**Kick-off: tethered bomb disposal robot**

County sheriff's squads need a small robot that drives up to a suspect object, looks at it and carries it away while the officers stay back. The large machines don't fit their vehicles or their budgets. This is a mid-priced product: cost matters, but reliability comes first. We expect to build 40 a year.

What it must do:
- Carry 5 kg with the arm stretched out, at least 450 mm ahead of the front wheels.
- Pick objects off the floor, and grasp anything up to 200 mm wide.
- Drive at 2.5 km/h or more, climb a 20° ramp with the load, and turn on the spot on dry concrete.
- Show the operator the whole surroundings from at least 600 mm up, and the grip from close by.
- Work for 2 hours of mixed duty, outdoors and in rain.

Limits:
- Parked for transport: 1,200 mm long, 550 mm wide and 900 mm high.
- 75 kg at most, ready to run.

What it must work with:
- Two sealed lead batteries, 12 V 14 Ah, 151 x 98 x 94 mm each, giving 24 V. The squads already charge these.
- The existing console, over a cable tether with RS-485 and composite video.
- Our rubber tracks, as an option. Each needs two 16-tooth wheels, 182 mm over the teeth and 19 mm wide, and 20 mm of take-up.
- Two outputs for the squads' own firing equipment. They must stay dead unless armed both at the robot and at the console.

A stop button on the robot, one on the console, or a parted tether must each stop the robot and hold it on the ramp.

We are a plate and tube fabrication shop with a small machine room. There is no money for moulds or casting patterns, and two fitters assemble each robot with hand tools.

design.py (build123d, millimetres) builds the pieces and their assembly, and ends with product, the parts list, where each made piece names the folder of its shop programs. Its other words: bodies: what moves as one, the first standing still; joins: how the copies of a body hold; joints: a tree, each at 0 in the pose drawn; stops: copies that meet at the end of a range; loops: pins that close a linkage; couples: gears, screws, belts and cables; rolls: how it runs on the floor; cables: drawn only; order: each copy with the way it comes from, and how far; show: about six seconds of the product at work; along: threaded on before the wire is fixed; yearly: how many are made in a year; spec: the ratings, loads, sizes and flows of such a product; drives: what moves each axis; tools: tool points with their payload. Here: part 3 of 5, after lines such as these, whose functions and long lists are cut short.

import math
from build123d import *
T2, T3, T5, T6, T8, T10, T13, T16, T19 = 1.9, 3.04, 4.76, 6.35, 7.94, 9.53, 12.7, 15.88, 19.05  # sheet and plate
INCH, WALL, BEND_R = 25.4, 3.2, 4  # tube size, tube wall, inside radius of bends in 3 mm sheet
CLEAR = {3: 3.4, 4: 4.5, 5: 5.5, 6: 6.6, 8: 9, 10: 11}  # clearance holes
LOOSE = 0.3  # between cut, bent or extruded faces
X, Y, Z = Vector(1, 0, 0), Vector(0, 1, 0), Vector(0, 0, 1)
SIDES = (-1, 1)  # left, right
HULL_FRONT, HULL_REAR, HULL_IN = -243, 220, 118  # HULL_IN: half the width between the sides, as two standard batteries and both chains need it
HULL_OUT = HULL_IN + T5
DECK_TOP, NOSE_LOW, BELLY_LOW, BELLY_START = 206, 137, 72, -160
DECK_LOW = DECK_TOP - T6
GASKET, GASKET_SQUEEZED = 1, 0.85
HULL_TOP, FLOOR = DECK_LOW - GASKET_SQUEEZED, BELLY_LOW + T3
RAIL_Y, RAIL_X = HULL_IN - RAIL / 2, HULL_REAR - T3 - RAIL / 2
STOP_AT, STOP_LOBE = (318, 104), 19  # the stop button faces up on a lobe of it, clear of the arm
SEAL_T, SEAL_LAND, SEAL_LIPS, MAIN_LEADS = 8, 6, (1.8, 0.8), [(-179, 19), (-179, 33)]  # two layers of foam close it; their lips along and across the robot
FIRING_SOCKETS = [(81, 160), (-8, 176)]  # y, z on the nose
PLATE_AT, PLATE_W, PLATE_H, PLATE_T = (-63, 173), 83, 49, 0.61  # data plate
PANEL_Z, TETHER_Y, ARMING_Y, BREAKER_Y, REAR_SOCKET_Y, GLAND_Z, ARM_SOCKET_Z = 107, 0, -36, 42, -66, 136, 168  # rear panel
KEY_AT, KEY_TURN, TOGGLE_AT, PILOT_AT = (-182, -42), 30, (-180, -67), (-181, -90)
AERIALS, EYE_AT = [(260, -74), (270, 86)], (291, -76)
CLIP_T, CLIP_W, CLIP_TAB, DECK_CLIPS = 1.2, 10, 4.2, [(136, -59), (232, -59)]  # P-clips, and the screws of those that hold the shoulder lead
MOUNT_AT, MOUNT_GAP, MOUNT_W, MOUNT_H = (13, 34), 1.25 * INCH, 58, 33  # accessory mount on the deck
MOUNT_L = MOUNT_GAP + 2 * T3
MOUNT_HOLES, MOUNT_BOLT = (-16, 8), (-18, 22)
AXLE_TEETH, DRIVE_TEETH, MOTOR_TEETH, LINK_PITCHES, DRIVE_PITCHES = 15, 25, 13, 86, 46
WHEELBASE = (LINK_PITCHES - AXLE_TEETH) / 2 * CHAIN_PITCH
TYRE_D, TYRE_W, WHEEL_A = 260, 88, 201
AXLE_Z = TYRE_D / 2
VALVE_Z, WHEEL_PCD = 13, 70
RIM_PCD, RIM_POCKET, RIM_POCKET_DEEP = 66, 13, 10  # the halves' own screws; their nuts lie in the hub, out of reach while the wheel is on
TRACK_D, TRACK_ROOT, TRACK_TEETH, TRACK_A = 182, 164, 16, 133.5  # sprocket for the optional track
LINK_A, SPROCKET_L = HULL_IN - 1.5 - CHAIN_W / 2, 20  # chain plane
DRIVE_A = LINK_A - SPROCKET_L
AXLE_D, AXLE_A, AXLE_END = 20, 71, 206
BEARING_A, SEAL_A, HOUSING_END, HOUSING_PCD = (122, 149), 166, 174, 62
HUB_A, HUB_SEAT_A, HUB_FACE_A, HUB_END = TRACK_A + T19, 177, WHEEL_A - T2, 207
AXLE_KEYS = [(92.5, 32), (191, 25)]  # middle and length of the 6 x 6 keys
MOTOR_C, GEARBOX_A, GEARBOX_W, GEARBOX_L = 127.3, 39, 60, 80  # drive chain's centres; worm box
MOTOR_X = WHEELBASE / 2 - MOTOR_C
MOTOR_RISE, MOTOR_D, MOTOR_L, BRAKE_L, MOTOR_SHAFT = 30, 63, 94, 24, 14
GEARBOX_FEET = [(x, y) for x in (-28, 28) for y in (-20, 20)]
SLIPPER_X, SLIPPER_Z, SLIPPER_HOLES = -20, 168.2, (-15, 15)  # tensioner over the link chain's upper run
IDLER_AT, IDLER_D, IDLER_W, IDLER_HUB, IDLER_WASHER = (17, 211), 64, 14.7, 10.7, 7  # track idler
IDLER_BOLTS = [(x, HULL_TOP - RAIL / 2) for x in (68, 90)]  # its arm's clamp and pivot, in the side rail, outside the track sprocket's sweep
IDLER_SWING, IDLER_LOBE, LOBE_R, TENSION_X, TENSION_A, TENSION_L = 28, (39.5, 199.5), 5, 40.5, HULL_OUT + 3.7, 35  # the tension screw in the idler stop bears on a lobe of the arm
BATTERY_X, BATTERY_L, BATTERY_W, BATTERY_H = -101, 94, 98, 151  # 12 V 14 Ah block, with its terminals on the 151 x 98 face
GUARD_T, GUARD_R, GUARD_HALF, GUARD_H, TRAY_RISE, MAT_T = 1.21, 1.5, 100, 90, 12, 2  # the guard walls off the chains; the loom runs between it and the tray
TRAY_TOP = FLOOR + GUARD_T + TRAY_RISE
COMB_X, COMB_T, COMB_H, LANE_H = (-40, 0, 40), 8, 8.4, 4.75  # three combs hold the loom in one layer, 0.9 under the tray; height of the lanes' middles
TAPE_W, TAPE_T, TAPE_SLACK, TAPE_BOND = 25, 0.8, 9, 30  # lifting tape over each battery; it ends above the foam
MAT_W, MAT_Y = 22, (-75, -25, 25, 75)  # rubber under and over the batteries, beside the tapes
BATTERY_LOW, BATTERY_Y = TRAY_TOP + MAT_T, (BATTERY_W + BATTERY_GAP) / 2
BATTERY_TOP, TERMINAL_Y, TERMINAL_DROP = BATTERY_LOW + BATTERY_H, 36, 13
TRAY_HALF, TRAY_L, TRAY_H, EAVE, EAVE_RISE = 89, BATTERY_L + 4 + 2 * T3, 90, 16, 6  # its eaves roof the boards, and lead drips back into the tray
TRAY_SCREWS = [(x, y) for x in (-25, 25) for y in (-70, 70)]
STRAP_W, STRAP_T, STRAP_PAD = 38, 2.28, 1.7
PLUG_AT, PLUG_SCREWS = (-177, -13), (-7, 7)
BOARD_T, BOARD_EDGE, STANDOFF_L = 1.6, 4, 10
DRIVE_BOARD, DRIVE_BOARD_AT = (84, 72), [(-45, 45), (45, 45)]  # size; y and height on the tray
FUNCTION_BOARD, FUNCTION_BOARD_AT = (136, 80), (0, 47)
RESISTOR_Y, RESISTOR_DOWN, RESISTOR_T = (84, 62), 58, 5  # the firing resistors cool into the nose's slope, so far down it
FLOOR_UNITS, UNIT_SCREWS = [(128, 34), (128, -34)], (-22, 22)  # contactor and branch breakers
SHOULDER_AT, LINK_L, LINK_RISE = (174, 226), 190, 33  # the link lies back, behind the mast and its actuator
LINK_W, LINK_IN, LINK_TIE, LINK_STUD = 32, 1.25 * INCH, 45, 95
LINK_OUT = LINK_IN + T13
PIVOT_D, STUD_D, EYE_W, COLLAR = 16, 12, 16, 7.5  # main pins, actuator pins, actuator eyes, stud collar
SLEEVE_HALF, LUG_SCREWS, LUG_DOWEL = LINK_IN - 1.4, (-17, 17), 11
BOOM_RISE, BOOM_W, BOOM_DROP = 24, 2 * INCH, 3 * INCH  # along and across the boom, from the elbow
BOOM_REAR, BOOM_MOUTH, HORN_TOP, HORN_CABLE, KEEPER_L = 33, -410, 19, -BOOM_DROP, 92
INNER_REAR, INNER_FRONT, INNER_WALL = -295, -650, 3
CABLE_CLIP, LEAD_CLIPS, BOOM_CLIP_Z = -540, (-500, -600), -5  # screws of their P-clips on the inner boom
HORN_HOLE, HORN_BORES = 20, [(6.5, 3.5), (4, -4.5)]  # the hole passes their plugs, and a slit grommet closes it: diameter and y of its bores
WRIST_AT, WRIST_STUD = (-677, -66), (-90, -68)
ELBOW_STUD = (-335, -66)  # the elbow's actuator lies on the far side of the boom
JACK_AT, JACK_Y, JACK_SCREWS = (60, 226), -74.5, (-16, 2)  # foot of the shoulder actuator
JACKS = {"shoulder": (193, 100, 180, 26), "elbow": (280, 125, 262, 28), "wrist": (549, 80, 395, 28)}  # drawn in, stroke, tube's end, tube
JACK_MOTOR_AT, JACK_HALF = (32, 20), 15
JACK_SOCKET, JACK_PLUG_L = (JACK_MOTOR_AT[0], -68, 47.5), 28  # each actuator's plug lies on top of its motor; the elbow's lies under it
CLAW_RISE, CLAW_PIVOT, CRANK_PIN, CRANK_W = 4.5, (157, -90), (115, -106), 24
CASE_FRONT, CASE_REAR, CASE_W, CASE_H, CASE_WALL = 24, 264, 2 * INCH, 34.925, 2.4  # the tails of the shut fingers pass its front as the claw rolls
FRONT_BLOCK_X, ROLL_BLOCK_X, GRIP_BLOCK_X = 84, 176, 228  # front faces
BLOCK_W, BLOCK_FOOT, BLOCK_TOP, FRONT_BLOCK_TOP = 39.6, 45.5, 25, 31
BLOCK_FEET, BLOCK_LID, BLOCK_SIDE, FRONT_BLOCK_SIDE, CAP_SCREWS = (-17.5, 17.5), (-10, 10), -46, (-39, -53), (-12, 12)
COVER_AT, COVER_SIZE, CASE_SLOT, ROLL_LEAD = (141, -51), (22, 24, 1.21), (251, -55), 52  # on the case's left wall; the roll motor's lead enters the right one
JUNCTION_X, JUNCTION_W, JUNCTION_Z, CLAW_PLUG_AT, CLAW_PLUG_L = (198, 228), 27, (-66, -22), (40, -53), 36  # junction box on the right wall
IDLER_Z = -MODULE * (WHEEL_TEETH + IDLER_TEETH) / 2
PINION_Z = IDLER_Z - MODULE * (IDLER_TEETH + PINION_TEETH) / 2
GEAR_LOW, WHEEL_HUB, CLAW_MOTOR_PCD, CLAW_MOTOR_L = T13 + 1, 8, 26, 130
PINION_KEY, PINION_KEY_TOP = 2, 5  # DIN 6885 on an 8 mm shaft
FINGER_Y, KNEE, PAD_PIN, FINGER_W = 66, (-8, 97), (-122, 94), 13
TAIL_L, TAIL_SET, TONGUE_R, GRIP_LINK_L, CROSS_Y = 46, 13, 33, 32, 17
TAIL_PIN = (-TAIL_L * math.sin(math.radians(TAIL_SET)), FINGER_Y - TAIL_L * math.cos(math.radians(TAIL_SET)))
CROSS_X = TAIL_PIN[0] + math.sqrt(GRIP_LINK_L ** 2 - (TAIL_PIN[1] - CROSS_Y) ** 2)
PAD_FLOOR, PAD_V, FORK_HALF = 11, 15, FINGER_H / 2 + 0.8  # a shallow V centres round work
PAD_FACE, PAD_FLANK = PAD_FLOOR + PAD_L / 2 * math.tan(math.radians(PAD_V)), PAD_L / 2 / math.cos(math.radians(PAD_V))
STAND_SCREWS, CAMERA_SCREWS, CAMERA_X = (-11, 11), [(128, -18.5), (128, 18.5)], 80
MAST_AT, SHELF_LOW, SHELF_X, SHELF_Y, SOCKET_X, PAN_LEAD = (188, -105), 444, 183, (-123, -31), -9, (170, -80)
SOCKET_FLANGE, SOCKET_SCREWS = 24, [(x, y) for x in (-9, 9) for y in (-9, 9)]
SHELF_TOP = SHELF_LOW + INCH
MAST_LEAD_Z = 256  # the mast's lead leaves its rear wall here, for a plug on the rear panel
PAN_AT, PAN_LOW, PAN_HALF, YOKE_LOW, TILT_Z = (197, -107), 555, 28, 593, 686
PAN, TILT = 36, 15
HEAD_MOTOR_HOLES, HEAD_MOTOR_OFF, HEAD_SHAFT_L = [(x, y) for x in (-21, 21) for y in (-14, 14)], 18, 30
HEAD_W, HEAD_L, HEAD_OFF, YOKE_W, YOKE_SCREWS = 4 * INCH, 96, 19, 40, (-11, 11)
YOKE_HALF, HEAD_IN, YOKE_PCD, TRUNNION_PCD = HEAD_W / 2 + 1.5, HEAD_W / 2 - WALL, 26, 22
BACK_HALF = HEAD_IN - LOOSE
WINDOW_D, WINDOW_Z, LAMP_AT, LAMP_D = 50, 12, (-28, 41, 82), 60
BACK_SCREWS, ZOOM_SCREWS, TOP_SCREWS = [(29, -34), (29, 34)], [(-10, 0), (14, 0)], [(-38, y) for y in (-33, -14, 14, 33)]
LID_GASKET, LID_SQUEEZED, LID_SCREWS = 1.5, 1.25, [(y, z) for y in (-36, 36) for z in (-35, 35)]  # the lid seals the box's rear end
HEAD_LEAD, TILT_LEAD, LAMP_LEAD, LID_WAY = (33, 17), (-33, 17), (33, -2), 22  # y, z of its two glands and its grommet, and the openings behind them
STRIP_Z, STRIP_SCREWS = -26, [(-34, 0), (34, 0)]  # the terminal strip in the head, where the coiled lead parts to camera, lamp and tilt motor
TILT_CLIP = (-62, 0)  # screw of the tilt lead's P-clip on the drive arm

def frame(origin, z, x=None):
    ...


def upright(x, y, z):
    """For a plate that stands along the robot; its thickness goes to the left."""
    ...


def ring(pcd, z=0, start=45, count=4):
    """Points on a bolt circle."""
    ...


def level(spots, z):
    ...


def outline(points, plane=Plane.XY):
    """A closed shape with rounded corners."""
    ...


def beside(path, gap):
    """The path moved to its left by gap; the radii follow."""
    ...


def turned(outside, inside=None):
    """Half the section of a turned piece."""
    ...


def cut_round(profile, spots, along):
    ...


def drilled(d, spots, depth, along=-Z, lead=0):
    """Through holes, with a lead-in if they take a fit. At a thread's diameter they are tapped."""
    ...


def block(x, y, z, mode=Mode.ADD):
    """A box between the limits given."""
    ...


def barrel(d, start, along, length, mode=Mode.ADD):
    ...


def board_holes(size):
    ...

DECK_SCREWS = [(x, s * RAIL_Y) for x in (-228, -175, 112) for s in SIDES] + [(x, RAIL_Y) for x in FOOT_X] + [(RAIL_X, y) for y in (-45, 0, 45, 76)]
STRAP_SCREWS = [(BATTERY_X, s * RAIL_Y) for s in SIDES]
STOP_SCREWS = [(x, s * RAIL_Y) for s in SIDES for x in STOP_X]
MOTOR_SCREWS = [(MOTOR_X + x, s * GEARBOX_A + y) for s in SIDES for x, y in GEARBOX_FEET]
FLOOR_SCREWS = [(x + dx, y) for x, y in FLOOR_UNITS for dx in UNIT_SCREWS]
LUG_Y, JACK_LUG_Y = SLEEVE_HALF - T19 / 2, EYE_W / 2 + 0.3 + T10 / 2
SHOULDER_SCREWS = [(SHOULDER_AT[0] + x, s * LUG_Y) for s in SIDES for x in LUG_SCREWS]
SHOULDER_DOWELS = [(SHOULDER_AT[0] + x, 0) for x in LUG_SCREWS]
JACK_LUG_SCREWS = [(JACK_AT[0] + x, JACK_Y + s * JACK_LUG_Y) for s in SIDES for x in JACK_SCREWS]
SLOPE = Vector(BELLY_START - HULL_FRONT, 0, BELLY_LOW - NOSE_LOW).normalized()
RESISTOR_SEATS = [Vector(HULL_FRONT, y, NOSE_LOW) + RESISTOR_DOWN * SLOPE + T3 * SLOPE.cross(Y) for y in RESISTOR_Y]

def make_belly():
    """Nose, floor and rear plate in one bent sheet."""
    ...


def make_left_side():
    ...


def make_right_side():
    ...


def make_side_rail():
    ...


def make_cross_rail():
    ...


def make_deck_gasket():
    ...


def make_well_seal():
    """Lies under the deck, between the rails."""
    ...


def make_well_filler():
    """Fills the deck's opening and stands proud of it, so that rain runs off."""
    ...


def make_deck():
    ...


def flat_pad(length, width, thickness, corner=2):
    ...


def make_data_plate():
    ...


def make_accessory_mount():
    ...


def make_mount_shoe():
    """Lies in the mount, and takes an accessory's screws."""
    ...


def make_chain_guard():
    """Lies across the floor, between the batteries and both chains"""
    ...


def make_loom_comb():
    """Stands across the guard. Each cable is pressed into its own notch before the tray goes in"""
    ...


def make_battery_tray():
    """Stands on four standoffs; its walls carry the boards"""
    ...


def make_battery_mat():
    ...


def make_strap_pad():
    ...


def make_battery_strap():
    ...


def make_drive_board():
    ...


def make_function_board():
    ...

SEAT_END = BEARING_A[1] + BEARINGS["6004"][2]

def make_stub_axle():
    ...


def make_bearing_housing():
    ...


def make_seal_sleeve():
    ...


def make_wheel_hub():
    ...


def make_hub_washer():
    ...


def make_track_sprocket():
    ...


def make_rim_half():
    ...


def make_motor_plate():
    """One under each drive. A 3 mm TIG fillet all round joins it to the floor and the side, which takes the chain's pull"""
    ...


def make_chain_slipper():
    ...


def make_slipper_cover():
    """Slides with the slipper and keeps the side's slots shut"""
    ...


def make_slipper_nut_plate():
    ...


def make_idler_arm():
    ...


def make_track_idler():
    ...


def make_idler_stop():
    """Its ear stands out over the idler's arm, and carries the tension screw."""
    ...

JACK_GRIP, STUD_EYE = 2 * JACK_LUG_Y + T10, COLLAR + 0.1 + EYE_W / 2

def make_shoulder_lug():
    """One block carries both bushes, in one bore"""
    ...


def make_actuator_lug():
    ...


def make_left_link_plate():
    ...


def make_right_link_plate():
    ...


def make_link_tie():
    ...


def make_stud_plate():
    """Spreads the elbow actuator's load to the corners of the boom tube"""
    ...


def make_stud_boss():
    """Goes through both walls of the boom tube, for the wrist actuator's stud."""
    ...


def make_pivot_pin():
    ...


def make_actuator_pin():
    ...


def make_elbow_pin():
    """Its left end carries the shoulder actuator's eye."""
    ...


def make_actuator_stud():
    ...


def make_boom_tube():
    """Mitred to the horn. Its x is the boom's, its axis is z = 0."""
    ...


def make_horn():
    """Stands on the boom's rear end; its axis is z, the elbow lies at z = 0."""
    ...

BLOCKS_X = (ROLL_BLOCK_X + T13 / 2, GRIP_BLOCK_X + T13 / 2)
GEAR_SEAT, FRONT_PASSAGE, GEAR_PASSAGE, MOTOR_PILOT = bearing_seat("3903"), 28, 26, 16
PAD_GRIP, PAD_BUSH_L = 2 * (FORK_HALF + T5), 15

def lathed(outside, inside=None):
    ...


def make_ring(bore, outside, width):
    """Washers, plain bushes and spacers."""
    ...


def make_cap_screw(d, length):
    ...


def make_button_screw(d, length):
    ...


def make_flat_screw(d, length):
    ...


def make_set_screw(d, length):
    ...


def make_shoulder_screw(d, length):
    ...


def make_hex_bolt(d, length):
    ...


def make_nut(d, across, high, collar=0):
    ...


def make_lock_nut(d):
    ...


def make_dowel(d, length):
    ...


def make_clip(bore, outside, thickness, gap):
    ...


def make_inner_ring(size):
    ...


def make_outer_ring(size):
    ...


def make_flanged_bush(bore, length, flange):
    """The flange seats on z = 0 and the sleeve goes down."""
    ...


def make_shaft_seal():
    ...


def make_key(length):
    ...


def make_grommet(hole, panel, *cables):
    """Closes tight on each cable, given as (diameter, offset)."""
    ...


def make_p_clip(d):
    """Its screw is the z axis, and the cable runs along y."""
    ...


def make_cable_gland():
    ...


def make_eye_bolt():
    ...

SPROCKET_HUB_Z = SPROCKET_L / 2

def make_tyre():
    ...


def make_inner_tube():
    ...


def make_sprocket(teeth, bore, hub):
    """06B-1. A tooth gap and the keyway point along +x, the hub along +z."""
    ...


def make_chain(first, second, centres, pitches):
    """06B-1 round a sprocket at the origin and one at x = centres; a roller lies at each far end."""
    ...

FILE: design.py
def make_drive_case():
    """Worm box, motor and brake, about the output's axis"""
    low, half = FLOOR + T6 - AXLE_Z, GEARBOX_L / 2
    with BuildPart() as case:
        extrude(outline([(-half, low), (half, low), (half, 58, 8), (-half, 58, 14)], Plane.XZ), GEARBOX_W / 2, both=True)
        with Locations(frame((half, 0, MOTOR_RISE), X)):
            add(lathed([(MOTOR_D, 0, MOTOR_L, 2, 2), (MOTOR_D - 7, MOTOR_L, MOTOR_L + BRAKE_L, 0, 3)]))
        barrel(20.1, (0, -GEARBOX_W / 2, 0), Y, GEARBOX_W, Mode.SUBTRACT)
        barrel(26, (0, -10, 0), Y, 20, Mode.SUBTRACT)
        drilled(6, level(GEARBOX_FEET, low), 12, Z)
    return case.part


def make_drive_shaft():
    end = DRIVE_A + 4.8 - GEARBOX_A
    with BuildPart() as shaft:
        revolve(turned([(20, 2 - GEARBOX_W / 2, -9.9), (25.6, -9.9, 9.9), (20, 9.9, GEARBOX_W / 2 + 2), (MOTOR_SHAFT, GEARBOX_W / 2 + 2, end, 0, 0.8)]), Axis.Z)
        block((0, 9), (-2.5, 2.5), (GEARBOX_W / 2 + 4, end - 2))  # its key
    return shaft.part


# ---------------------------------------------------------------- bought: actuators and gearmotors
def eye(x):
    barrel(22, (x, -EYE_W / 2, 0), Y, EYE_W)
    drilled(STUD_D, [(x, -EYE_W / 2, 0)], EYE_W, Y)


def make_actuator_case(name):
    """Its rear eye is the origin, its rod runs along x."""
    _, stroke, end, tube = JACKS[name]
    with BuildPart() as case:
        extrude(outline([(14, -JACK_HALF, 5), (48, -JACK_HALF, 5), (48, 36, 14), (14, 36, 14)], Plane.XZ), JACK_HALF, both=True)
        block((6.5, 14), (-EYE_W / 2, EYE_W / 2), (-7, 7))
        eye(0)
        with Locations(frame((0, 0, 0), X)):
            add(lathed([(tube, 48, end, 0, 2)], [(8, 48, 50), (19.2, 50, 60 + stroke), (16.1, 60 + stroke, end)]))
    return case.part


def make_actuator_motor():
    with BuildPart() as motor:
        with Locations(upright(JACK_MOTOR_AT[0], -JACK_HALF, JACK_MOTOR_AT[1])):
            add(lathed([(30, 0, 5), (44, 5, 12, 1, 0.5), (42, 12, 64, 0, 3), (16, 64, 68, 0, 1)]))
        x, y, z = JACK_SOCKET
        extrude(outline([(x - 5.5, z - 10), (x + 5.5, z - 10), (x + 5.5, z + 5.5, 5), (x - 5.5, z + 5.5, 5)], Plane.XZ.offset(-y)), 7)
        barrel(9, JACK_SOCKET, Y, 7)
    return motor.part


def make_actuator_rod(name):
    """Its eye is the origin."""
    inner = 50 - JACKS[name][0]
    with BuildPart() as rod:
        with Locations(frame((0, 0, 0), X)):
            add(lathed([(19, inner, inner + 10), (16, inner + 10, -6.5, 0, 0.5)]))
        eye(0)
    return rod.part


def make_claw_motor():
    with BuildPart() as motor:
        revolve(turned([(16, -CLAW_MOTOR_L, -122, 1, 0.5), (13, -122, -120), (22, -120, -116, 1, 0), (30, -116, -111, 1.5, 0.6), (30, -111, -104, 0.6, 0.6), (27, -104, -98),
                        (32, -98, -46, 0.5, 0.6), (32, -46, 0, 0.6, 0.3), (MOTOR_PILOT - 0.02, 0, 2, 0, 0.3)]), Axis.Z)
        cut_round([(4.03, 0), (4.03, 9), (5.6, 9), (5.6, 13.2)], [(0, 0, 3)], -Z)
        drilled(3, ring(CLAW_MOTOR_PCD), 9)
        for s in SIDES:  # screws of its encoder's cap
            with BuildSketch(Plane((0, s * 14, -107.5), z_dir=s * Y)):
                RegularPolygon(3.2, 6)
            extrude(amount=3.5)
    return motor.part


def motor_shaft(d, length):
    return lathed([(d + 3, -10.1, -6.1), (d - 0.01, -6.1, length, 0, 0.5)])


def make_claw_motor_shaft():
    with BuildPart() as shaft:
        add(motor_shaft(8, 30))
        block((0, PINION_KEY_TOP - 0.2), (-PINION_KEY / 2, PINION_KEY / 2), (GEAR_LOW, 29))  # its key
    return shaft.part


def make_head_gearbox():
    with BuildPart() as box:
        extrude(outline([(-37.3, -26.3, 4), (46.3, -26.3, 4), (46.3, 26.3, 4), (-37.3, 26.3, 4)]), -15)
        extrude(outline([(-38, -27, 4), (47, -27, 4), (57, 0, 4), (47, 27, 4), (-38, 27, 4)], Plane.XY.offset(-15)), -6)  # its back plate
        with Locations((HEAD_MOTOR_OFF, 0, 0)):
            add(lathed([(36, -53, -47), (48, -47, -34, 1.5, 0), (54, -34, -21, 1.5, 0)]))
        cut_round([(5.03, 0), (5.03, 6), (6.6, 6), (6.6, 10.2)], [(0, 0, 0)], -Z)
        drilled(4, level(HEAD_MOTOR_HOLES, 0), 9)
        add(make_head_gearbox_cover(), mode=Mode.SUBTRACT)
    return box.part


def make_head_gearbox_cover():
    """Over the angle sensor, let into the gearbox's side."""
    with BuildPart() as cover:
        extrude(outline([(2, -17, 3), (36, -17, 3), (36, -5, 3), (2, -5, 3)], Plane.XZ.offset(26)), 1.6)
    return cover.part


def make_head_motor():
    with BuildPart() as motor:
        with Locations((HEAD_MOTOR_OFF, 0, 0)):
            add(lathed([(34, -83, -53, 3, 0)]))
    return motor.part


def make_head_motor_shaft():
    with BuildPart() as shaft:
        add(motor_shaft(10, HEAD_SHAFT_L))
        block((4, 10), (-10, 10), (12, HEAD_SHAFT_L), Mode.SUBTRACT)  # its flat
    return shaft.part


# ---------------------------------------------------------------- bought: electrics
def make_battery():
    """Stands on end, with its terminals to the front."""
    with BuildPart() as battery:
        add(flat_pad(BATTERY_L, BATTERY_W, BATTERY_H, 3))
        block((-BATTERY_L / 2 + 9, -BATTERY_L / 2 + 10), (-BATTERY_W / 2, BATTERY_W / 2), (BATTERY_H - 0.6, BATTERY_H), Mode.SUBTRACT)  # seam of its lid
        block((-BATTERY_L / 2 - 7, -BATTERY_L / 2), (TERMINAL_Y - 4, TERMINAL_Y + 4), (BATTERY_H - TERMINAL_DROP - 5, BATTERY_H - TERMINAL_DROP + 5))
    return battery.part


def make_terminal_boot():
    with BuildPart() as boot:
        block((-BATTERY_L / 2 - 9, -BATTERY_L / 2), (-TERMINAL_Y - 5, -TERMINAL_Y + 5), (BATTERY_H - TERMINAL_DROP - 7, BATTERY_H - TERMINAL_DROP + 7))
        fillet(boot.edges().group_by(Axis.X)[0], 2.5)
    return boot.part


def make_lifting_tape():
    """A handle of webbing, stuck to the battery's front and back; it comes out with the battery. Its slack stands up on both sides of the strap."""
    half = [(BATTERY_L / 2, BATTERY_H - TAPE_BOND), (BATTERY_L / 2, BATTERY_H + TAPE_SLACK + 2, 3), (STRAP_W / 2 + 3, BATTERY_H, 4)]
    path = half + [(-x, *rest) for x, *rest in half[::-1]]
    with BuildPart() as tape:
        extrude(outline(path + beside(path, -TAPE_T)[::-1], Plane.XZ), TAPE_W / 2, both=True)
    return tape.part


def make_pull_loop():
    """A sewn ring of webbing; the strap goes through it, and is glued to its seam."""
    with BuildPart() as loop:
        with BuildSketch(Plane.XZ):
            add(outline([(-24, 0, 3), (24, 0, 3), (36, 46, 24), (-36, 46, 24)]))
            add(outline([(-23, STRAP_PAD, 2), (23, STRAP_PAD, 2), (34.4, 44.8, 22.8), (-34.4, 44.8, 22.8)]), mode=Mode.SUBTRACT)
        extrude(amount=12.5, both=True)
    return loop.part


def make_battery_plug():
    with BuildPart() as plug:
        extrude(outline([(-13, 0), (13, 0), (16, 5), (66, 20, 4), (68, 43, 7), (44, 41, 12), (-13, 14, 4)], Plane.YZ), 10, both=True)
        chamfer(plug.edges().filter_by_position(Axis.Z, 1, 50).filter_by(lambda edge: abs(edge.center().X) > 9.9), 2)
        drilled(4, [(0, y, 0) for y in PLUG_SCREWS], 8, Z)
    return plug.part


def make_key_switch():
    with BuildPart() as switch:
        revolve(turned([(14, -31, -14), (16, -14, 0), (20, 0, 4, 0, 1), (17, 4, 18, 0, 1.5)]), Axis.Z)
        block((-4, 4), (-1, 1), (12, 18), Mode.SUBTRACT)
        block((-5.5, 5.5), (-1, 1), (9, 12), Mode.SUBTRACT)  # traps the key while it is turned on
    return switch.part


def make_power_key():
    with BuildPart() as key:
        half = [(5.5, 9), (5.5, 12), (4, 12), (4, 21), (9, 24, 3), (9, 38, 6)]
        extrude(outline(half + [(-x, *rest) for x, *rest in half[::-1]], Plane.XZ), 1, both=True)
    return key.part


def make_toggle_switch():
    with BuildPart() as switch:
        revolve(turned([(12, 0, 12, 0, 0.5), (4, 12, 18), (6, 18, 29.5, 1, 1.5)]), Axis.Z)
        block((-9.5, 9.5), (-14.5, 14.5), (-20, 0))
    return switch.part


def make_breaker():
    with BuildPart() as breaker:
        revolve(turned([(12, 0, 11, 0, 0.5), (7, 11, 17, 0, 1)]), Axis.Z)
        block((-10, 10), (-15, 15), (-32, 0))
    return breaker.part


def make_pilot_lamp():
    return lathed([(8, -18, 0), (10, 0, 2), (8, 2, 6, 0, 2.5)])


def make_tilt_sensor():
    return flat_pad(14, 14, 3, 1)


def make_firing_socket():
    """Under its domed cap."""
    with BuildPart() as socket:
        revolve(outline([(0, -18), (8, -18), (8, 0), (11, 0), (11, 12, 9), (0, 12)], Plane.XZ), Axis.Z)
    return socket.part


def make_panel_socket(d, deep):
    """Goes through the panel from inside, with its leads on it; its nut is outside."""
    with BuildPart() as socket:
        revolve(turned([(d - 2, -deep, -T3 - 2.5), (d + 7, -T3 - 2.5, -T3), (d, -T3, 3.5), (d - 2, 3.5, 13, 0, 0.5)]), Axis.Z)
        drilled(d - 5, [(0, 0, 13)], 9)
        block((d / 2 - 4, d / 2 - 2), (-1, 1), (4, 12))  # its key
    return socket.part


def make_arm_plug():
    """An elbow plug; its leads leave along +x through a boot"""
    with BuildPart() as plug:
        revolve(turned([(32, 4, 19, 1, 1), (24, 19, ARM_PLUG_ELBOW + 12, 0, 4)]), Axis.Z)
        drilled(23, [(0, 0, 4)], 9.5, Z)
        with Locations(frame((0, 0, ARM_PLUG_ELBOW), X)):
            add(lathed([(20, 0, 26), (22, 26, 34, 1, 1), (18, 34, ARM_PLUG_RISE, 0, 1)]))
    return plug.part


def make_junction_box():
    """In the claw's coordinates, with its socket to the front"""
    wall = CASE_W / 2
    with BuildPart() as box:
        block(JUNCTION_X, (wall, wall + JUNCTION_W), JUNCTION_Z)
        fillet(box.edges().filter_by(Axis.Y), 3)
        block((BLOCKS_X[0] - 6, BLOCKS_X[1] + 6), (wall, wall + 2), (BLOCK_SIDE - 6, BLOCK_SIDE + 6))
        drilled(CLEAR[4], [(x, wall, BLOCK_SIDE) for x in BLOCKS_X], 2, Y)
        barrel(12, (JUNCTION_X[0], *CLAW_PLUG_AT), -X, 7)
    return box.part


def make_cable_plug(d, thread, length):
    """Slim enough to be drawn through the boom on its cable."""
    with BuildPart() as plug:
        revolve(turned([(d, 1, 12, 0.5, 0.5), (d - 1.5, 12, length - 8, 0, 1), (d - 5, length - 8, length, 0, 0.8)]), Axis.Z)
        drilled(thread, [(0, 0, 1)], 6.5, Z)
    return plug.part


def make_stop_button():
    return lathed([(15, -28, -9.5), (16, -9.5, 0), (20, 0, 5), (12, 5, 13), (30, 13, 27, 1, 5)])


def make_firing_resistor():
    """TO-247, about its hole; the leads point to -y."""
    with BuildPart() as resistor:
        block((-8, 8), (-15.5, 5.3), (0, RESISTOR_T))
        for s in SIDES:
            block((s * 4.4, s * 5.8), (-29, -15.5), (2.4, 3))
        drilled(CLEAR[3], [(0, 0, RESISTOR_T)], RESISTOR_T)
    return resistor.part


def make_floor_unit(height, barriers):
    """The contactor or the block of breakers, with gaps between its terminals."""
    with BuildPart() as case:
        add(flat_pad(56, 44, height, 3))
        for y in barriers:
            block((-28, 28), (y - 1.5, y + 1.5), (height - 6, height), Mode.SUBTRACT)
        drilled(4, [(x, 0, 0) for x in UNIT_SCREWS], 9, Z)
    return case.part


def make_aerial_base():
    """Spring foot for the whip of an optional radio. This robot runs on its tether, so it has no lead."""
    coils = [(17, z, z + 5, 1.5, 1.5) for z in range(34, 69, 5)]
    return lathed([(10, -20, 0, 1, 0), (24, 0, 6, 0, 1), (18, 6, 20), (22, 20, 28, 1, 1), (14, 28, 34), *coils, (13, 69, 80, 0, 1)])


def make_claw_camera():
    """Stands on z = 0 and looks along -x."""
    with BuildPart() as camera:
        extrude(outline([(-28, 0, 5), (28, 0, 5), (28, 41, 5), (-28, 41, 5)], Plane.YZ), 25)
        block((0, 2), (-23, 23), (5, 36), Mode.SUBTRACT)
        block((25, 56), (-23, 23), (0, 4))
        with BuildSketch(Plane.YZ.offset(5)):  # seam of its bezel
            with Locations((0, 20.5)):
                Rectangle(60, 45)
                RectangleRounded(54.4, 39.4, 4.2, mode=Mode.SUBTRACT)
        extrude(amount=1.2, mode=Mode.SUBTRACT)
        with Locations((10, 19, 41), (20, 19, 41)):  # screws of its top
            add(lathed([(5.5, 0, 2.4, 0, 0.8)]))
        with Locations(frame((10, 28, 24), Y)):  # its knob
            add(lathed([(10, 0, 3), (22, 3, 10, 1, 1.5)]))
        drilled(CLEAR[4], [(x - CAMERA_X, y, 4) for x, y in CAMERA_SCREWS], 4)
    return camera.part


def make_claw_camera_body():
    with BuildPart() as body:
        with Locations(frame((0, 0, 19), X)):
            add(lathed([(26, 25, 42), (29, 42, 47, 0.6, 0.6), (26, 47, 50), *((29, x, x + 4, 0.8, 0.8) for x in range(50, 70, 4)), (31, 70, 80, 1, 1), (22, 80, 90, 0, 3)]))
    return body.part


def make_claw_camera_glass():
    with BuildPart() as glass:
        block((0.5, 2), (-23, 23), (5, 36))
    return glass.part


def make_zoom_camera():
    """About the tilt axis"""
    with BuildPart() as camera:
        block((-26, 36), (-24, 24), (-11, BACK_HALF - T3))
        barrel(38, (-26, 0, WINDOW_Z), -X, 17)
        drilled(30, [(-43, 0, WINDOW_Z)], 2, X)
        drilled(3, level(ZOOM_SCREWS, BACK_HALF - T3), 7)
    return camera.part


def make_terminal_strip():
    """Stands on z = 0"""
    with BuildPart() as strip:
        add(flat_pad(76, 12, 3))
        block((-30, 30), (-6, 6), (3, 14))
        drilled(CLEAR[3], level(STRIP_SCREWS, 3), 3)
    return strip.part


def make_lamp():
    """Shines along +z; its boss lies at -y."""
    r = LAMP_D / 2
    with BuildPart() as lamp:
        revolve(outline([(0, -30), (18, -30, 8), (r - 2, -8, 14), (r - 2, 10), (r, 10), (r, 22, 3), (22, 22), (22, 17), (0, 17)], Plane.XZ), Axis.Z)
        barrel(16, (0, -r - 2, 0), Y, 14)
        drilled(6, [(0, -r - 2, 0)], 12, Y)
    return lamp.part


def make_lamp_lens():
    with BuildPart() as lens:
        revolve(outline([(0, 17), (22, 17), (22, 19.5), (7, 21.5), (6, 23.5, 2), (0, 23.5)], Plane.XZ), Axis.Z)
    return lens.part


def make_mast_socket():
    with BuildPart() as socket:
        add(flat_pad(SOCKET_FLANGE, SOCKET_FLANGE, 2))
        revolve(turned([(16, -10, 13, 0, 0.5)]), Axis.Z)
        drilled(3.2, level(SOCKET_SCREWS, 2), 2)
    return socket.part


def make_head_plug():
    """An elbow plug; its lead leaves along +y."""
    with BuildPart() as plug:
        revolve(turned([(23, 4, 16, 1, 1), (18, 16, 36, 0, 3)]), Axis.Z)
        drilled(16, [(0, 0, 4)], 9.5, Z)
        with Locations(frame((0, 0, PLUG_ELBOW), Y)):
            add(lathed([(17, 0, 20), (21, 20, 30, 1, 1), (14, 30, PLUG_RISE, 0, 1)]))
    return plug.part


PLUG_ELBOW, PLUG_RISE, ARM_PLUG_ELBOW, ARM_PLUG_RISE, ARM_PLUG_LEAN = 26, 38, 30, 56, 35
COIL_START = (SHELF_X + SOCKET_X, SHELF_Y[0] - T5 - PLUG_ELBOW, SHELF_LOW + INCH / 2 + PLUG_RISE)
COIL_PATH = [COIL_START, (172, -156, 522), (108, -172, 532), (118, -95, 550), (144, -40, 548), (149, -37, 580)]
COIL_TURNS, COIL_R, COIL_D = 17, 7.5, 6


def coil_points():
    """Six to a turn, and one where its tail turns upward."""
    axis, count, points = Edge.make_bezier(*COIL_PATH), 6 * COIL_TURNS, []
    for k in range(count + 1):
        t = 0.07 + 0.93 * k / count
        across = axis.tangent_at(t).cross(Vector(1, -0.6, 1)).normalized()
        points.append(axis.position_at(t) + COIL_R * (across * math.cos(k * math.pi / 3) + axis.tangent_at(t).cross(across) * math.sin(k * math.pi / 3)))
    return points + [points[-1] + (points[-1] - points[-2]) / 2 + 9 * Z]


def make_coiled_lead():
    wire = Edge.make_spline([Vector(COIL_START), Vector(COIL_START) + 4 * Z, *coil_points()], tangents=[Z, Z], scale=False)
    with BuildPart() as lead:
        with BuildSketch(Plane(COIL_START)):
            Circle(COIL_D / 2)
        sweep(path=[wire.trim(k / COIL_TURNS, (k + 1) / COIL_TURNS) for k in range(COIL_TURNS)])
    return lead.part


# ---------------------------------------------------------------- where the links stand
HERE, FLIP = Location(), Rot(180, 0, 0)
CORNERS = [(end, s) for s in SIDES for end in (-1, 1)]  # left front, left rear, right front, right rear
WHEELS = [frame((end * WHEELBASE / 2, 0, AXLE_Z), s * Y, end * X) for end, s in CORNERS]
DRIVES = [frame((MOTOR_X, 0, AXLE_Z), s * Y, -X) for s in SIDES]
IDLERS = [frame((IDLER_AT[0], s * (HULL_OUT + T6 + IDLER_WASHER), IDLER_AT[1]), s * Y, X) for s in SIDES]
TRAY = Pos(BATTERY_X, 0, TRAY_TOP - T3)
BOARDS = [TRAY * frame((TRAY_L / 2 - T3 + STANDOFF_L, y, z), X, Y) for y, z in DRIVE_BOARD_AT] + [TRAY * frame((T3 - TRAY_L / 2 - STANDOFF_L, *FUNCTION_BOARD_AT), -X, -Y)]
BOARD_POSTS = [board * Pos(x, y) for board, size in zip(BOARDS, (DRIVE_BOARD, DRIVE_BOARD, FUNCTION_BOARD)) for x, y in board_holes(size)]
RESISTORS = [frame(seat, SLOPE.cross(Y), -Y) for seat in RESISTOR_SEATS]
BATTERIES = [Pos(BATTERY_X, s * BATTERY_Y, BATTERY_LOW) for s in SIDES]
NOSE = [frame((HULL_FRONT, y, z), -X, Z) for y, z in FIRING_SOCKETS]

TETHER, ARMING, BREAKER, REAR_SOCKET = [frame((HULL_REAR, y, PANEL_Z), X, Z) for y in (TETHER_Y, ARMING_Y, BREAKER_Y, REAR_SOCKET_Y)]
REAR_GLAND, ARM_SOCKET = [frame((HULL_REAR, 0, z), X, Z) for z in (GLAND_Z, ARM_SOCKET_Z)]
ARM_PLUG, MAST_PLUG = ARM_SOCKET * Rot(0, 0, -ARM_PLUG_LEAN), REAR_SOCKET * Rot(0, 0, ARM_PLUG_LEAN - 90)
SLIPPERS = [frame((SLIPPER_X, s * HULL_IN, SLIPPER_Z), -s * Y, s * X) for s in SIDES]
LINK = Pos(SHOULDER_AT[0], 0, SHOULDER_AT[1]) * Rot(0, -LINK_RISE, 0)
BOOM = LINK * Pos(LINK_L, 0, 0) * Rot(0, LINK_RISE + BOOM_RISE, 0)
TUBE = BOOM * Pos(0, 0, -BOOM_DROP)
WRIST = BOOM * Pos(WRIST_AT[0], 0, WRIST_AT[1])
CLAW = WRIST * Rot(0, CLAW_RISE - BOOM_RISE, 0) * Pos(-CLAW_PIVOT[0], 0, -CLAW_PIVOT[1])
SPINDLE = CLAW * frame((0, 0, 0), X, Z)
TRAINS = [SPINDLE * Pos(0, 0, ROLL_BLOCK_X), SPINDLE * Pos(0, 0, GRIP_BLOCK_X + T13) * FLIP]  # roll, grip
CLAW_MOTORS, IDLER_AXES = [[train * Pos(x, 0, 0) for train in TRAINS] for x in (PINION_Z, IDLER_Z)]
CAMERA = CLAW * Pos(CAMERA_X, 0, FRONT_BLOCK_TOP + T6)
HANDS = [CLAW * FLIP, CLAW]  # left, right
FLANKS = [Pos(PAD_PIN[0], PAD_PIN[1] - PAD_FLOOR) * Rot(0, 0, -s * PAD_V) * upright(s * (PAD_FLANK / 2 + 0.4), 0, 0) for s in SIDES]
PAD_PINS = [CLAW * frame((PAD_PIN[0], s * PAD_PIN[1], PAD_GRIP / 2), -Z, X) for s in SIDES]
GRIP_LINK = Location(TAIL_PIN, math.degrees(math.atan2(CROSS_Y - TAIL_PIN[1], CROSS_X - TAIL_PIN[0])))
SHELF_MID = SHELF_LOW + INCH / 2
SOCKET = upright(SHELF_X + SOCKET_X, SHELF_Y[0] - T5, SHELF_MID)
YOKE = Pos(*PAN_AT) * Rot(0, 0, PAN)
ARMS = [YOKE * frame((0, HEAD_OFF + s * (YOKE_HALF + T6), TILT_Z), -s * Y, Z) for s in SIDES]  # drive side, pivot side
HEAD = YOKE * Pos(0, HEAD_OFF, TILT_Z) * Rot(0, TILT, 0)
TRUNNIONS = [HEAD * frame((0, s * HEAD_IN, 0), -s * Y, X) for s in SIDES]
LID = HEAD * frame((HEAD_L / 2 + LID_SQUEEZED, 0, 0), X, Y)
HEAD_MOTORS = [Pos(*PAN_AT, PAN_LOW) * Rot(0, 0, 180), ARMS[0]]
LAMP = HEAD * frame(LAMP_AT, -X, Z)
LAMP_FOOT = LAMP_AT[1] - LAMP_D / 2 - 2
ELBOW_PIN = BOOM * upright(0, JACK_Y + STUD_EYE, 0)
STUDS = [LINK * frame((LINK_STUD, LINK_OUT, 0), Y, X), BOOM * frame((ELBOW_STUD[0], BOOM_W / 2 + T19, ELBOW_STUD[1]), Y, X),
         BOOM * upright(WRIST_STUD[0], -BOOM_W / 2 - T8, WRIST_STUD[1]), CLAW * upright(CRANK_PIN[0], -CASE_W / 2 - T8, CRANK_PIN[1])]
EYE_SEATS = [ELBOW_PIN, *STUDS]
EYES = [(seat * Pos(0, 0, STUD_EYE)).position for seat in EYE_SEATS]
PIN_ENDS = [LINK * upright(0, -LINK_OUT, 0), BOOM * frame((0, LINK_OUT + LOOSE, 0), Y, X)]
JACK_ENDS = {"shoulder": (Vector(JACK_AT[0], JACK_Y, JACK_AT[1]), EYES[0]), "elbow": (EYES[1], EYES[2]), "wrist": (EYES[4], EYES[3])}
JACK = {name: Pos(a) * Rot(0, -math.degrees(math.atan2(b.Z - a.Z, b.X - a.X)), 0) * (FLIP if name == "elbow" else HERE) for name, (a, b) in JACK_ENDS.items()}
JACK_L = {name: (b - a).length for name, (a, b) in JACK_ENDS.items()}
JACK_PIN = frame((JACK_AT[0], JACK_Y - JACK_GRIP / 2, JACK_AT[1]), Y, X)
WRIST_PIN = CLAW * upright(CLAW_PIVOT[0], CASE_W / 2, CLAW_PIVOT[1])
MOTOR_AXIS = Pos(JACK_MOTOR_AT[0], 0, JACK_MOTOR_AT[1])
JACK_MOTORS = JACK | {"elbow": JACK["elbow"] * MOTOR_AXIS * Rot(0, 180, 0) * MOTOR_AXIS.inverse()}
JACK_PLUGS = {name: place * frame(JACK_SOCKET, Y, X) for name, place in JACK_MOTORS.items()}
CABLE_CLIP_SEAT = TUBE * frame((CABLE_CLIP, INCH / 2, BOOM_CLIP_Z), Y, Z)
LEAD_CLIP_SEATS = [*[frame((*at, DECK_TOP), Z, Y) for at in DECK_CLIPS], *[TUBE * frame((x, -INCH / 2, BOOM_CLIP_Z), -Y, Z) for x in LEAD_CLIPS], ARMS[0] * frame((*TILT_CLIP, 0), -Z, X)]
LID_GLANDS = [LID * Pos(*at, T3) for at in (HEAD_LEAD, TILT_LEAD)]
STRIP = HEAD * frame((HEAD_L / 2 - T3, 0, STRIP_Z), -X, Y)


def copies(piece, places):
    return [place * piece for place in places]


def along(places, *heights):
    return [place * Pos(0, 0, z) for place in places for z in heights]


def on(place, spots, z, out=Z):
    """Places at a height, for screws that go in from the side named."""
    return [place * frame((*spot[:2], z), out, X) for spot in spots]


def sprocket_seats(shafts, a):
    return [shaft * Pos(0, 0, a) * FLIP for shaft in shafts]


def set_screw_seats(seats, bore):
    """Each sprocket's set screw stands in its upper hole."""
    return [frame((seat * Pos(0, 0, SPROCKET_HUB_Z + 2)).position + (bore / 2 + 6) * Z, Z) for seat in seats]


AXLE_SPROCKETS, DRIVE_SPROCKETS, MOTOR_SPROCKETS = sprocket_seats(WHEELS, LINK_A), sprocket_seats(WHEELS[1::2], DRIVE_A), sprocket_seats(DRIVES, DRIVE_A)


if __name__ == "__main__":
    assembly = Compound(children=[
        make_belly(),  # Belly-1
        upright(0, -HULL_IN, 0) * make_left_side(),  # Left side-1
        upright(0, HULL_OUT, 0) * make_right_side(),  # Right side-1
        *copies(make_side_rail(), [Pos(0, s * RAIL_Y, HULL_TOP) for s in SIDES]),  # Side rail
        Pos(RAIL_X, 0, HULL_TOP) * make_cross_rail(),  # Cross rail-1
        frame((HULL_FRONT, *PLATE_AT), -X, -Y) * make_data_plate(),  # Data plate-1
        Pos(0, 0, HULL_TOP - (GASKET - GASKET_SQUEEZED) / 2) * make_deck_gasket(),  # Deck gasket-1
        Pos(0, 0, DECK_LOW) * make_deck(),  # Deck-1
        Pos(0, 0, DECK_LOW - SEAL_T) * make_well_seal(),  # Well seal-1
        Pos(0, 0, DECK_LOW) * make_well_filler(),  # Well filler-1
        *copies(make_flat_screw(5, 16), on(HERE, DECK_SCREWS, DECK_TOP)),  # Deck screw
        Pos(*MOUNT_AT, DECK_TOP) * make_accessory_mount(),  # Accessory mount-1
        *copies(make_cap_screw(5, 10), on(Pos(*MOUNT_AT), [(0, y) for y in MOUNT_HOLES], DECK_TOP + T3)),  # Mount screw
        Pos(*MOUNT_AT, DECK_TOP) * frame((-MOUNT_L / 2, *MOUNT_BOLT), -X) * make_hex_bolt(6, 50),  # Mount bolt-1
        Pos(*MOUNT_AT, DECK_TOP) * make_mount_shoe(),  # Mount shoe-1
        Pos(*MOUNT_AT, DECK_TOP) * frame((MOUNT_L / 2, *MOUNT_BOLT), X) * make_lock_nut(6),  # Mount nut-1
        Pos(*EYE_AT, DECK_TOP) * make_eye_bolt(),  # Eye bolt-1
        Pos(*EYE_AT, DECK_LOW) * FLIP * make_lock_nut(8),  # Eye nut-1
        *copies(make_aerial_base(), on(HERE, AERIALS, DECK_TOP)),  # Aerial base
        *copies(make_lock_nut(10), on(HERE, AERIALS, DECK_LOW, -Z)),  # Aerial nut

        *copies(make_bearing_housing(), WHEELS),  # Bearing housing
        *copies(make_flat_screw(5, 12), [p for wheel in WHEELS for p in on(wheel, ring(HOUSING_PCD, start=0), HULL_IN, -Z)]),  # Housing screw
        *copies(make_stub_axle(), WHEELS),  # Stub axle
        *copies(make_inner_ring("6004"), along(WHEELS, *BEARING_A)),  # Axle bearing inner ring
        *copies(make_outer_ring("6004"), along(WHEELS, *BEARING_A)),  # Axle bearing outer ring
        *copies(make_clip(36, 44.5, 1.75, 10), along(WHEELS, SEAT_END)),  # Bearing circlip
        *copies(make_seal_sleeve(), WHEELS),  # Seal sleeve
        *copies(make_shaft_seal(), along(WHEELS, SEAL_A)),  # Axle seal
        *copies(make_key(AXLE_KEYS[0][1]), along(WHEELS, AXLE_KEYS[0][0])),  # Sprocket key
        *copies(make_key(AXLE_KEYS[1][1]), along(WHEELS, AXLE_KEYS[1][0])),  # Hub key
        *copies(make_sprocket(AXLE_TEETH, AXLE_D, 34), AXLE_SPROCKETS),  # Axle sprocket
        *copies(make_sprocket(DRIVE_TEETH, AXLE_D, 44), DRIVE_SPROCKETS),  # Drive sprocket
        *copies(make_sprocket(MOTOR_TEETH, MOTOR_SHAFT, 28), MOTOR_SPROCKETS),  # Motor sprocket
        *copies(make_set_screw(6, 6), set_screw_seats(AXLE_SPROCKETS + DRIVE_SPROCKETS, AXLE_D - 0.02) + set_screw_seats(MOTOR_SPROCKETS, MOTOR_SHAFT)),  # Sprocket set screw
        *copies(make_chain(AXLE_TEETH, AXLE_TEETH, WHEELBASE, LINK_PITCHES), [upright(-WHEELBASE / 2, s * LINK_A, AXLE_Z) for s in SIDES]),  # Link chain
        *copies(make_chain(MOTOR_TEETH, DRIVE_TEETH, MOTOR_C, DRIVE_PITCHES), [upright(MOTOR_X, s * DRIVE_A, AXLE_Z) for s in SIDES]),  # Drive chain
        *copies(make_chain_slipper(), SLIPPERS),  # Chain slipper
        *copies(make_slipper_nut_plate(), along(SLIPPERS, T16)),  # Slipper nut plate
        *copies(make_slipper_cover(), along(SLIPPERS, -T5 - T3)),  # Slipper cover
        *copies(make_cap_screw(6, 30), [p for seat in SLIPPERS for p in on(seat, [(x, 0) for x in SLIPPER_HOLES], -T5 - T3, -Z)]),  # Slipper screw
        *copies(make_motor_plate(), [frame((MOTOR_X, s * GEARBOX_A, FLOOR), Z, s * X) for s in SIDES]),  # Motor plate
        *copies(make_drive_case(), [Pos(MOTOR_X, s * GEARBOX_A, AXLE_Z) for s in SIDES]),  # Drive motor
        *copies(make_drive_shaft(), along(DRIVES, GEARBOX_A)),  # Drive motor shaft
        *copies(make_ring(6.4, 12, 1.6), on(HERE, MOTOR_SCREWS, BELLY_LOW, -Z)),  # Motor washer
        *copies(make_hex_bolt(6, 20), on(HERE, MOTOR_SCREWS, BELLY_LOW - 1.6, -Z)),  # Motor bolt
        *copies(make_wheel_hub(), WHEELS),  # Wheel hub
        *copies(make_track_sprocket(), along(WHEELS, TRACK_A)),  # Track sprocket
        *copies(make_flat_screw(6, 30), [p for wheel in WHEELS for p in on(wheel, ring(WHEEL_PCD, start=0), TRACK_A, -Z)]),  # Track sprocket screw
        *copies(make_hub_washer(), along(WHEELS, HUB_END)),  # Hub washer
        *copies(make_hex_bolt(8, 25), along(WHEELS, HUB_END + T5)),  # Hub bolt
        *copies(make_rim_half(), [seat * side for seat in along(WHEELS, WHEEL_A) for side in (FLIP, HERE)]),  # Rim half
        *copies(make_tyre(), along(WHEELS, WHEEL_A)),  # Tyre
        *copies(make_inner_tube(), along(WHEELS, WHEEL_A)),  # Inner tube
        *copies(make_button_screw(6, 12), [p for wheel in WHEELS for p in on(wheel, ring(RIM_PCD, start=0), WHEEL_A + T2)]),  # Rim screw
        *copies(make_lock_nut(6), [p for wheel in WHEELS for p in on(wheel, ring(RIM_PCD, start=0), WHEEL_A - T2, -Z)]),  # Rim nut
        *copies(make_hex_bolt(8, 20), [p for wheel in WHEELS for p in on(wheel, ring(WHEEL_PCD), WHEEL_A + T2)]),  # Wheel bolt
        *copies(make_idler_arm(), [upright(0, -HULL_OUT, 0), upright(0, HULL_OUT + T6, 0)]),  # Idler arm
        *copies(make_button_screw(6, 20), [frame((x, s * (HULL_OUT + T6), z), s * Y) for s in SIDES for x, z in IDLER_BOLTS]),  # Idler arm screw
        *copies(make_track_idler(), along(IDLERS, 1.15)),  # Track idler
        *copies(make_flanged_bush(10, 9, 18), [p * FLIP for p in along(IDLERS, 1.15)]),  # Idler bush
        *copies(make_ring(8.4, 20, IDLER_WASHER), along(IDLERS, -IDLER_WASHER)),  # Idler washer
        *copies(make_shoulder_screw(10, 12), IDLERS),  # Idler axle
        *copies(make_idler_stop(), [Pos(0, -RAIL_Y, DECK_TOP + T13) * FLIP, Pos(0, RAIL_Y, DECK_TOP)]),  # Idler stop
        *copies(make_cap_screw(5, 30), on(HERE, STOP_SCREWS, DECK_TOP + T13)),  # Idler stop screw
        *copies(make_set_screw(6, TENSION_L), on(HERE, [(TENSION_X, s * TENSION_A) for s in SIDES], IDLER_LOBE[1] + LOBE_R + TENSION_L)),  # Tension screw

        Pos(BATTERY_X, 0, FLOOR) * Rot(0, 0, 90) * make_chain_guard(),  # Chain guard-1
        *copies(make_loom_comb(), [frame((BATTERY_X + x - COMB_T / 2, 0, FLOOR + GUARD_T), X, Y) for x in COMB_X]),  # Loom comb
        TRAY * make_battery_tray(),  # Battery tray-1
        *copies(make_ring(4, 7.1, TRAY_RISE), on(TRAY, TRAY_SCREWS, T3, -Z)),  # Tray standoff
        *copies(make_button_screw(4, 12), on(Pos(BATTERY_X, 0), TRAY_SCREWS, BELLY_LOW, -Z)),  # Tray screw
        *copies(make_battery_mat(), on(TRAY, [(0, y) for y in MAT_Y], T3)),  # Battery mat
        *copies(make_battery(), BATTERIES),  # Battery
        *copies(make_terminal_boot(), BATTERIES),  # Battery plus terminal
        *copies(make_lifting_tape(), BATTERIES),  # Lifting tape
        Pos(BATTERY_X, 0, DECK_TOP) * Rot(0, 0, 90) * make_battery_strap(),  # Battery strap-1
        *copies(make_strap_pad(), [Pos(BATTERY_X, y, BATTERY_TOP + STRAP_PAD - 2) for y in MAT_Y]),  # Strap pad
        Pos(BATTERY_X, 0, BATTERY_TOP) * make_pull_loop(),  # Pull loop-1
        *copies(make_cap_screw(5, 20), on(HERE, STRAP_SCREWS, DECK_TOP + STRAP_T)),  # Strap screw
        Pos(*PLUG_AT, DECK_TOP) * make_battery_plug(),  # Battery plug-1
        *copies(make_cap_screw(4, 12), on(Pos(*PLUG_AT), [(0, y) for y in PLUG_SCREWS], DECK_LOW, -Z)),  # Plug screw
        *copies(make_drive_board(), BOARDS[:2]),  # Drive board
        BOARDS[2] * make_function_board(),  # Function board-1
        BOARDS[2] * Pos(0, 0, BOARD_T) * make_tilt_sensor(),  # Tilt sensor-1
        *copies(make_ring(3, 4.2, STANDOFF_L), along(BOARD_POSTS, -STANDOFF_L)),  # Standoff
        *copies(make_cap_screw(3, 6), along(BOARD_POSTS, BOARD_T)),  # Board screw
        *copies(make_firing_resistor(), RESISTORS),  # Firing resistor
        *copies(make_cap_screw(3, 8), along(RESISTORS, RESISTOR_T)),  # Resistor screw
        Pos(*FLOOR_UNITS[0], FLOOR) * make_floor_unit(36, [0]),  # Contactor-1
        Pos(*FLOOR_UNITS[1], FLOOR) * make_floor_unit(30, [-11, 0, 11]),  # Branch breakers-1
        *copies(make_button_screw(4, 10), on(HERE, FLOOR_SCREWS, BELLY_LOW, -Z)),  # Floor screw
        Pos(*KEY_AT, DECK_TOP) * Rot(0, 0, KEY_TURN) * make_key_switch(),  # Key switch-1
        Pos(*KEY_AT, DECK_TOP) * Rot(0, 0, KEY_TURN) * make_power_key(),  # Power key-1
        Pos(*TOGGLE_AT, DECK_LOW) * make_toggle_switch(),  # Lamp switch-1
        Pos(*PILOT_AT, DECK_TOP) * make_pilot_lamp(),  # Pilot lamp-1
        *copies(make_firing_socket(), NOSE),  # Firing socket
        TETHER * make_panel_socket(20, 20),  # Tether socket-1
        ARM_PLUG * make_panel_socket(25, 12),  # Arm socket-1
        ARM_PLUG * make_arm_plug(),  # Arm plug-1
        MAST_PLUG * make_panel_socket(18, 12),  # Rear socket-1
        MAST_PLUG * make_head_plug(),  # Mast plug-1
        ARMING * make_key_switch(),  # Arming key-1
        Pos(*STOP_AT, DECK_TOP) * make_stop_button(),  # Stop button-1
        BREAKER * Pos(0, 0, -T3) * make_breaker(),  # Circuit breaker-1
        *copies(make_nut(16, 19, 3), along(NOSE + [ARMING], -T3 - 3) + on(HERE, [KEY_AT, STOP_AT], DECK_LOW - 3)),  # Panel nut M16
        *copies(make_nut(12, 14, 2.5), [BREAKER, Pos(*TOGGLE_AT, DECK_TOP)]),  # Panel nut M12
        Pos(*PILOT_AT, DECK_LOW - 2) * make_nut(8, 10, 2),  # Panel nut M8-1
        REAR_SOCKET * make_nut(18, 22, 3),  # Panel nut M18-1
        TETHER * make_nut(20, 23, 3),  # Panel nut M20-1
        ARM_SOCKET * make_nut(25, 29, 3),  # Panel nut M25-1
        *copies(make_cable_gland(), [REAR_GLAND, *LID_GLANDS]),  # Cable gland
        *copies(make_nut(12, 17, 4.5), along([REAR_GLAND, *LID_GLANDS], -T3 - 4.5)),  # Gland nut
        frame((MAST_AT[0] + INCH / 2, MAST_AT[1], MAST_LEAD_Z), X) * make_grommet(10, INNER_WALL, (6, 0)),  # Foot grommet-1
        BOOM * frame((BOOM_REAR, 0, HORN_CABLE), X, Y) * make_grommet(HORN_HOLE, WALL, *HORN_BORES),  # Horn grommet-1
        CLAW * frame((ROLL_LEAD, CASE_W / 2, PINION_Z), Y) * make_grommet(8, CASE_WALL, (4.5, 0)),  # Case grommet-1
        *copies(make_grommet(6, WALL, (3, 0)), [Pos(*PAN_LEAD, SHELF_TOP), LID * Pos(*LAMP_LEAD, T3)]),  # Small grommet
        CABLE_CLIP_SEAT * make_p_clip(6.5),  # Cable clip-1
        *copies(make_p_clip(4), LEAD_CLIP_SEATS),  # Lead clip
        *copies(make_button_screw(4, 6), along(LEAD_CLIP_SEATS + [CABLE_CLIP_SEAT], 2 * CLIP_T)),  # Clip screw

        upright(SHOULDER_AT[0], 0, SHOULDER_AT[1]) * make_shoulder_lug(),  # Shoulder lug-1
        *copies(make_cap_screw(8, 20), on(HERE, SHOULDER_SCREWS, DECK_LOW, -Z)),  # Shoulder lug screw
        *copies(make_dowel(8, 16), on(HERE, SHOULDER_DOWELS, DECK_LOW)),  # Shoulder lug dowel
        *copies(make_flanged_bush(PIVOT_D, 17, 24), [LINK * frame((0, s * SLEEVE_HALF, 0), s * Y) for s in SIDES]),  # Shoulder bush
        *copies(make_actuator_lug(), [upright(JACK_AT[0], JACK_Y + s * JACK_LUG_Y + T10 / 2, JACK_AT[1]) for s in SIDES]),  # Actuator lug
        *copies(make_flat_screw(5, 14), on(HERE, JACK_LUG_SCREWS, DECK_LOW, -Z)),  # Actuator lug screw
        JACK_PIN * make_actuator_pin(),  # Actuator pin-1
        LINK * upright(0, -LINK_IN, 0) * make_left_link_plate(),  # Left link plate-1
        LINK * upright(0, LINK_OUT, 0) * make_right_link_plate(),  # Right link plate-1
        LINK * upright(LINK_TIE, LINK_IN, 0) * make_link_tie(),  # Link tie-1
        BOOM * upright(ELBOW_STUD[0], BOOM_W / 2 + T19, ELBOW_STUD[1]) * make_stud_plate(),  # Stud plate-1
        STUDS[2] * make_stud_boss(),  # Stud boss-1
        *copies(make_actuator_stud(), STUDS),  # Actuator stud
        *copies(make_flanged_bush(PIVOT_D, 12, 24), [LINK * frame((LINK_L, s * LINK_IN, 0), -s * Y) for s in SIDES]),  # Elbow bush
        LINK * upright(0, LINK_OUT, 0) * make_pivot_pin(),  # Pivot pin-1
        ELBOW_PIN * make_elbow_pin(),  # Elbow pin-1
        *copies(make_ring(6.4, 25, 1.5), PIN_ENDS),  # Pin washer
        *copies(make_cap_screw(6, 16), along(PIN_ENDS, 1.5)),  # Pin screw
        TUBE * make_boom_tube(),  # Boom tube-1
        BOOM * Pos(BOOM_REAR - BOOM_W / 2, 0, 0) * make_horn(),  # Horn-1
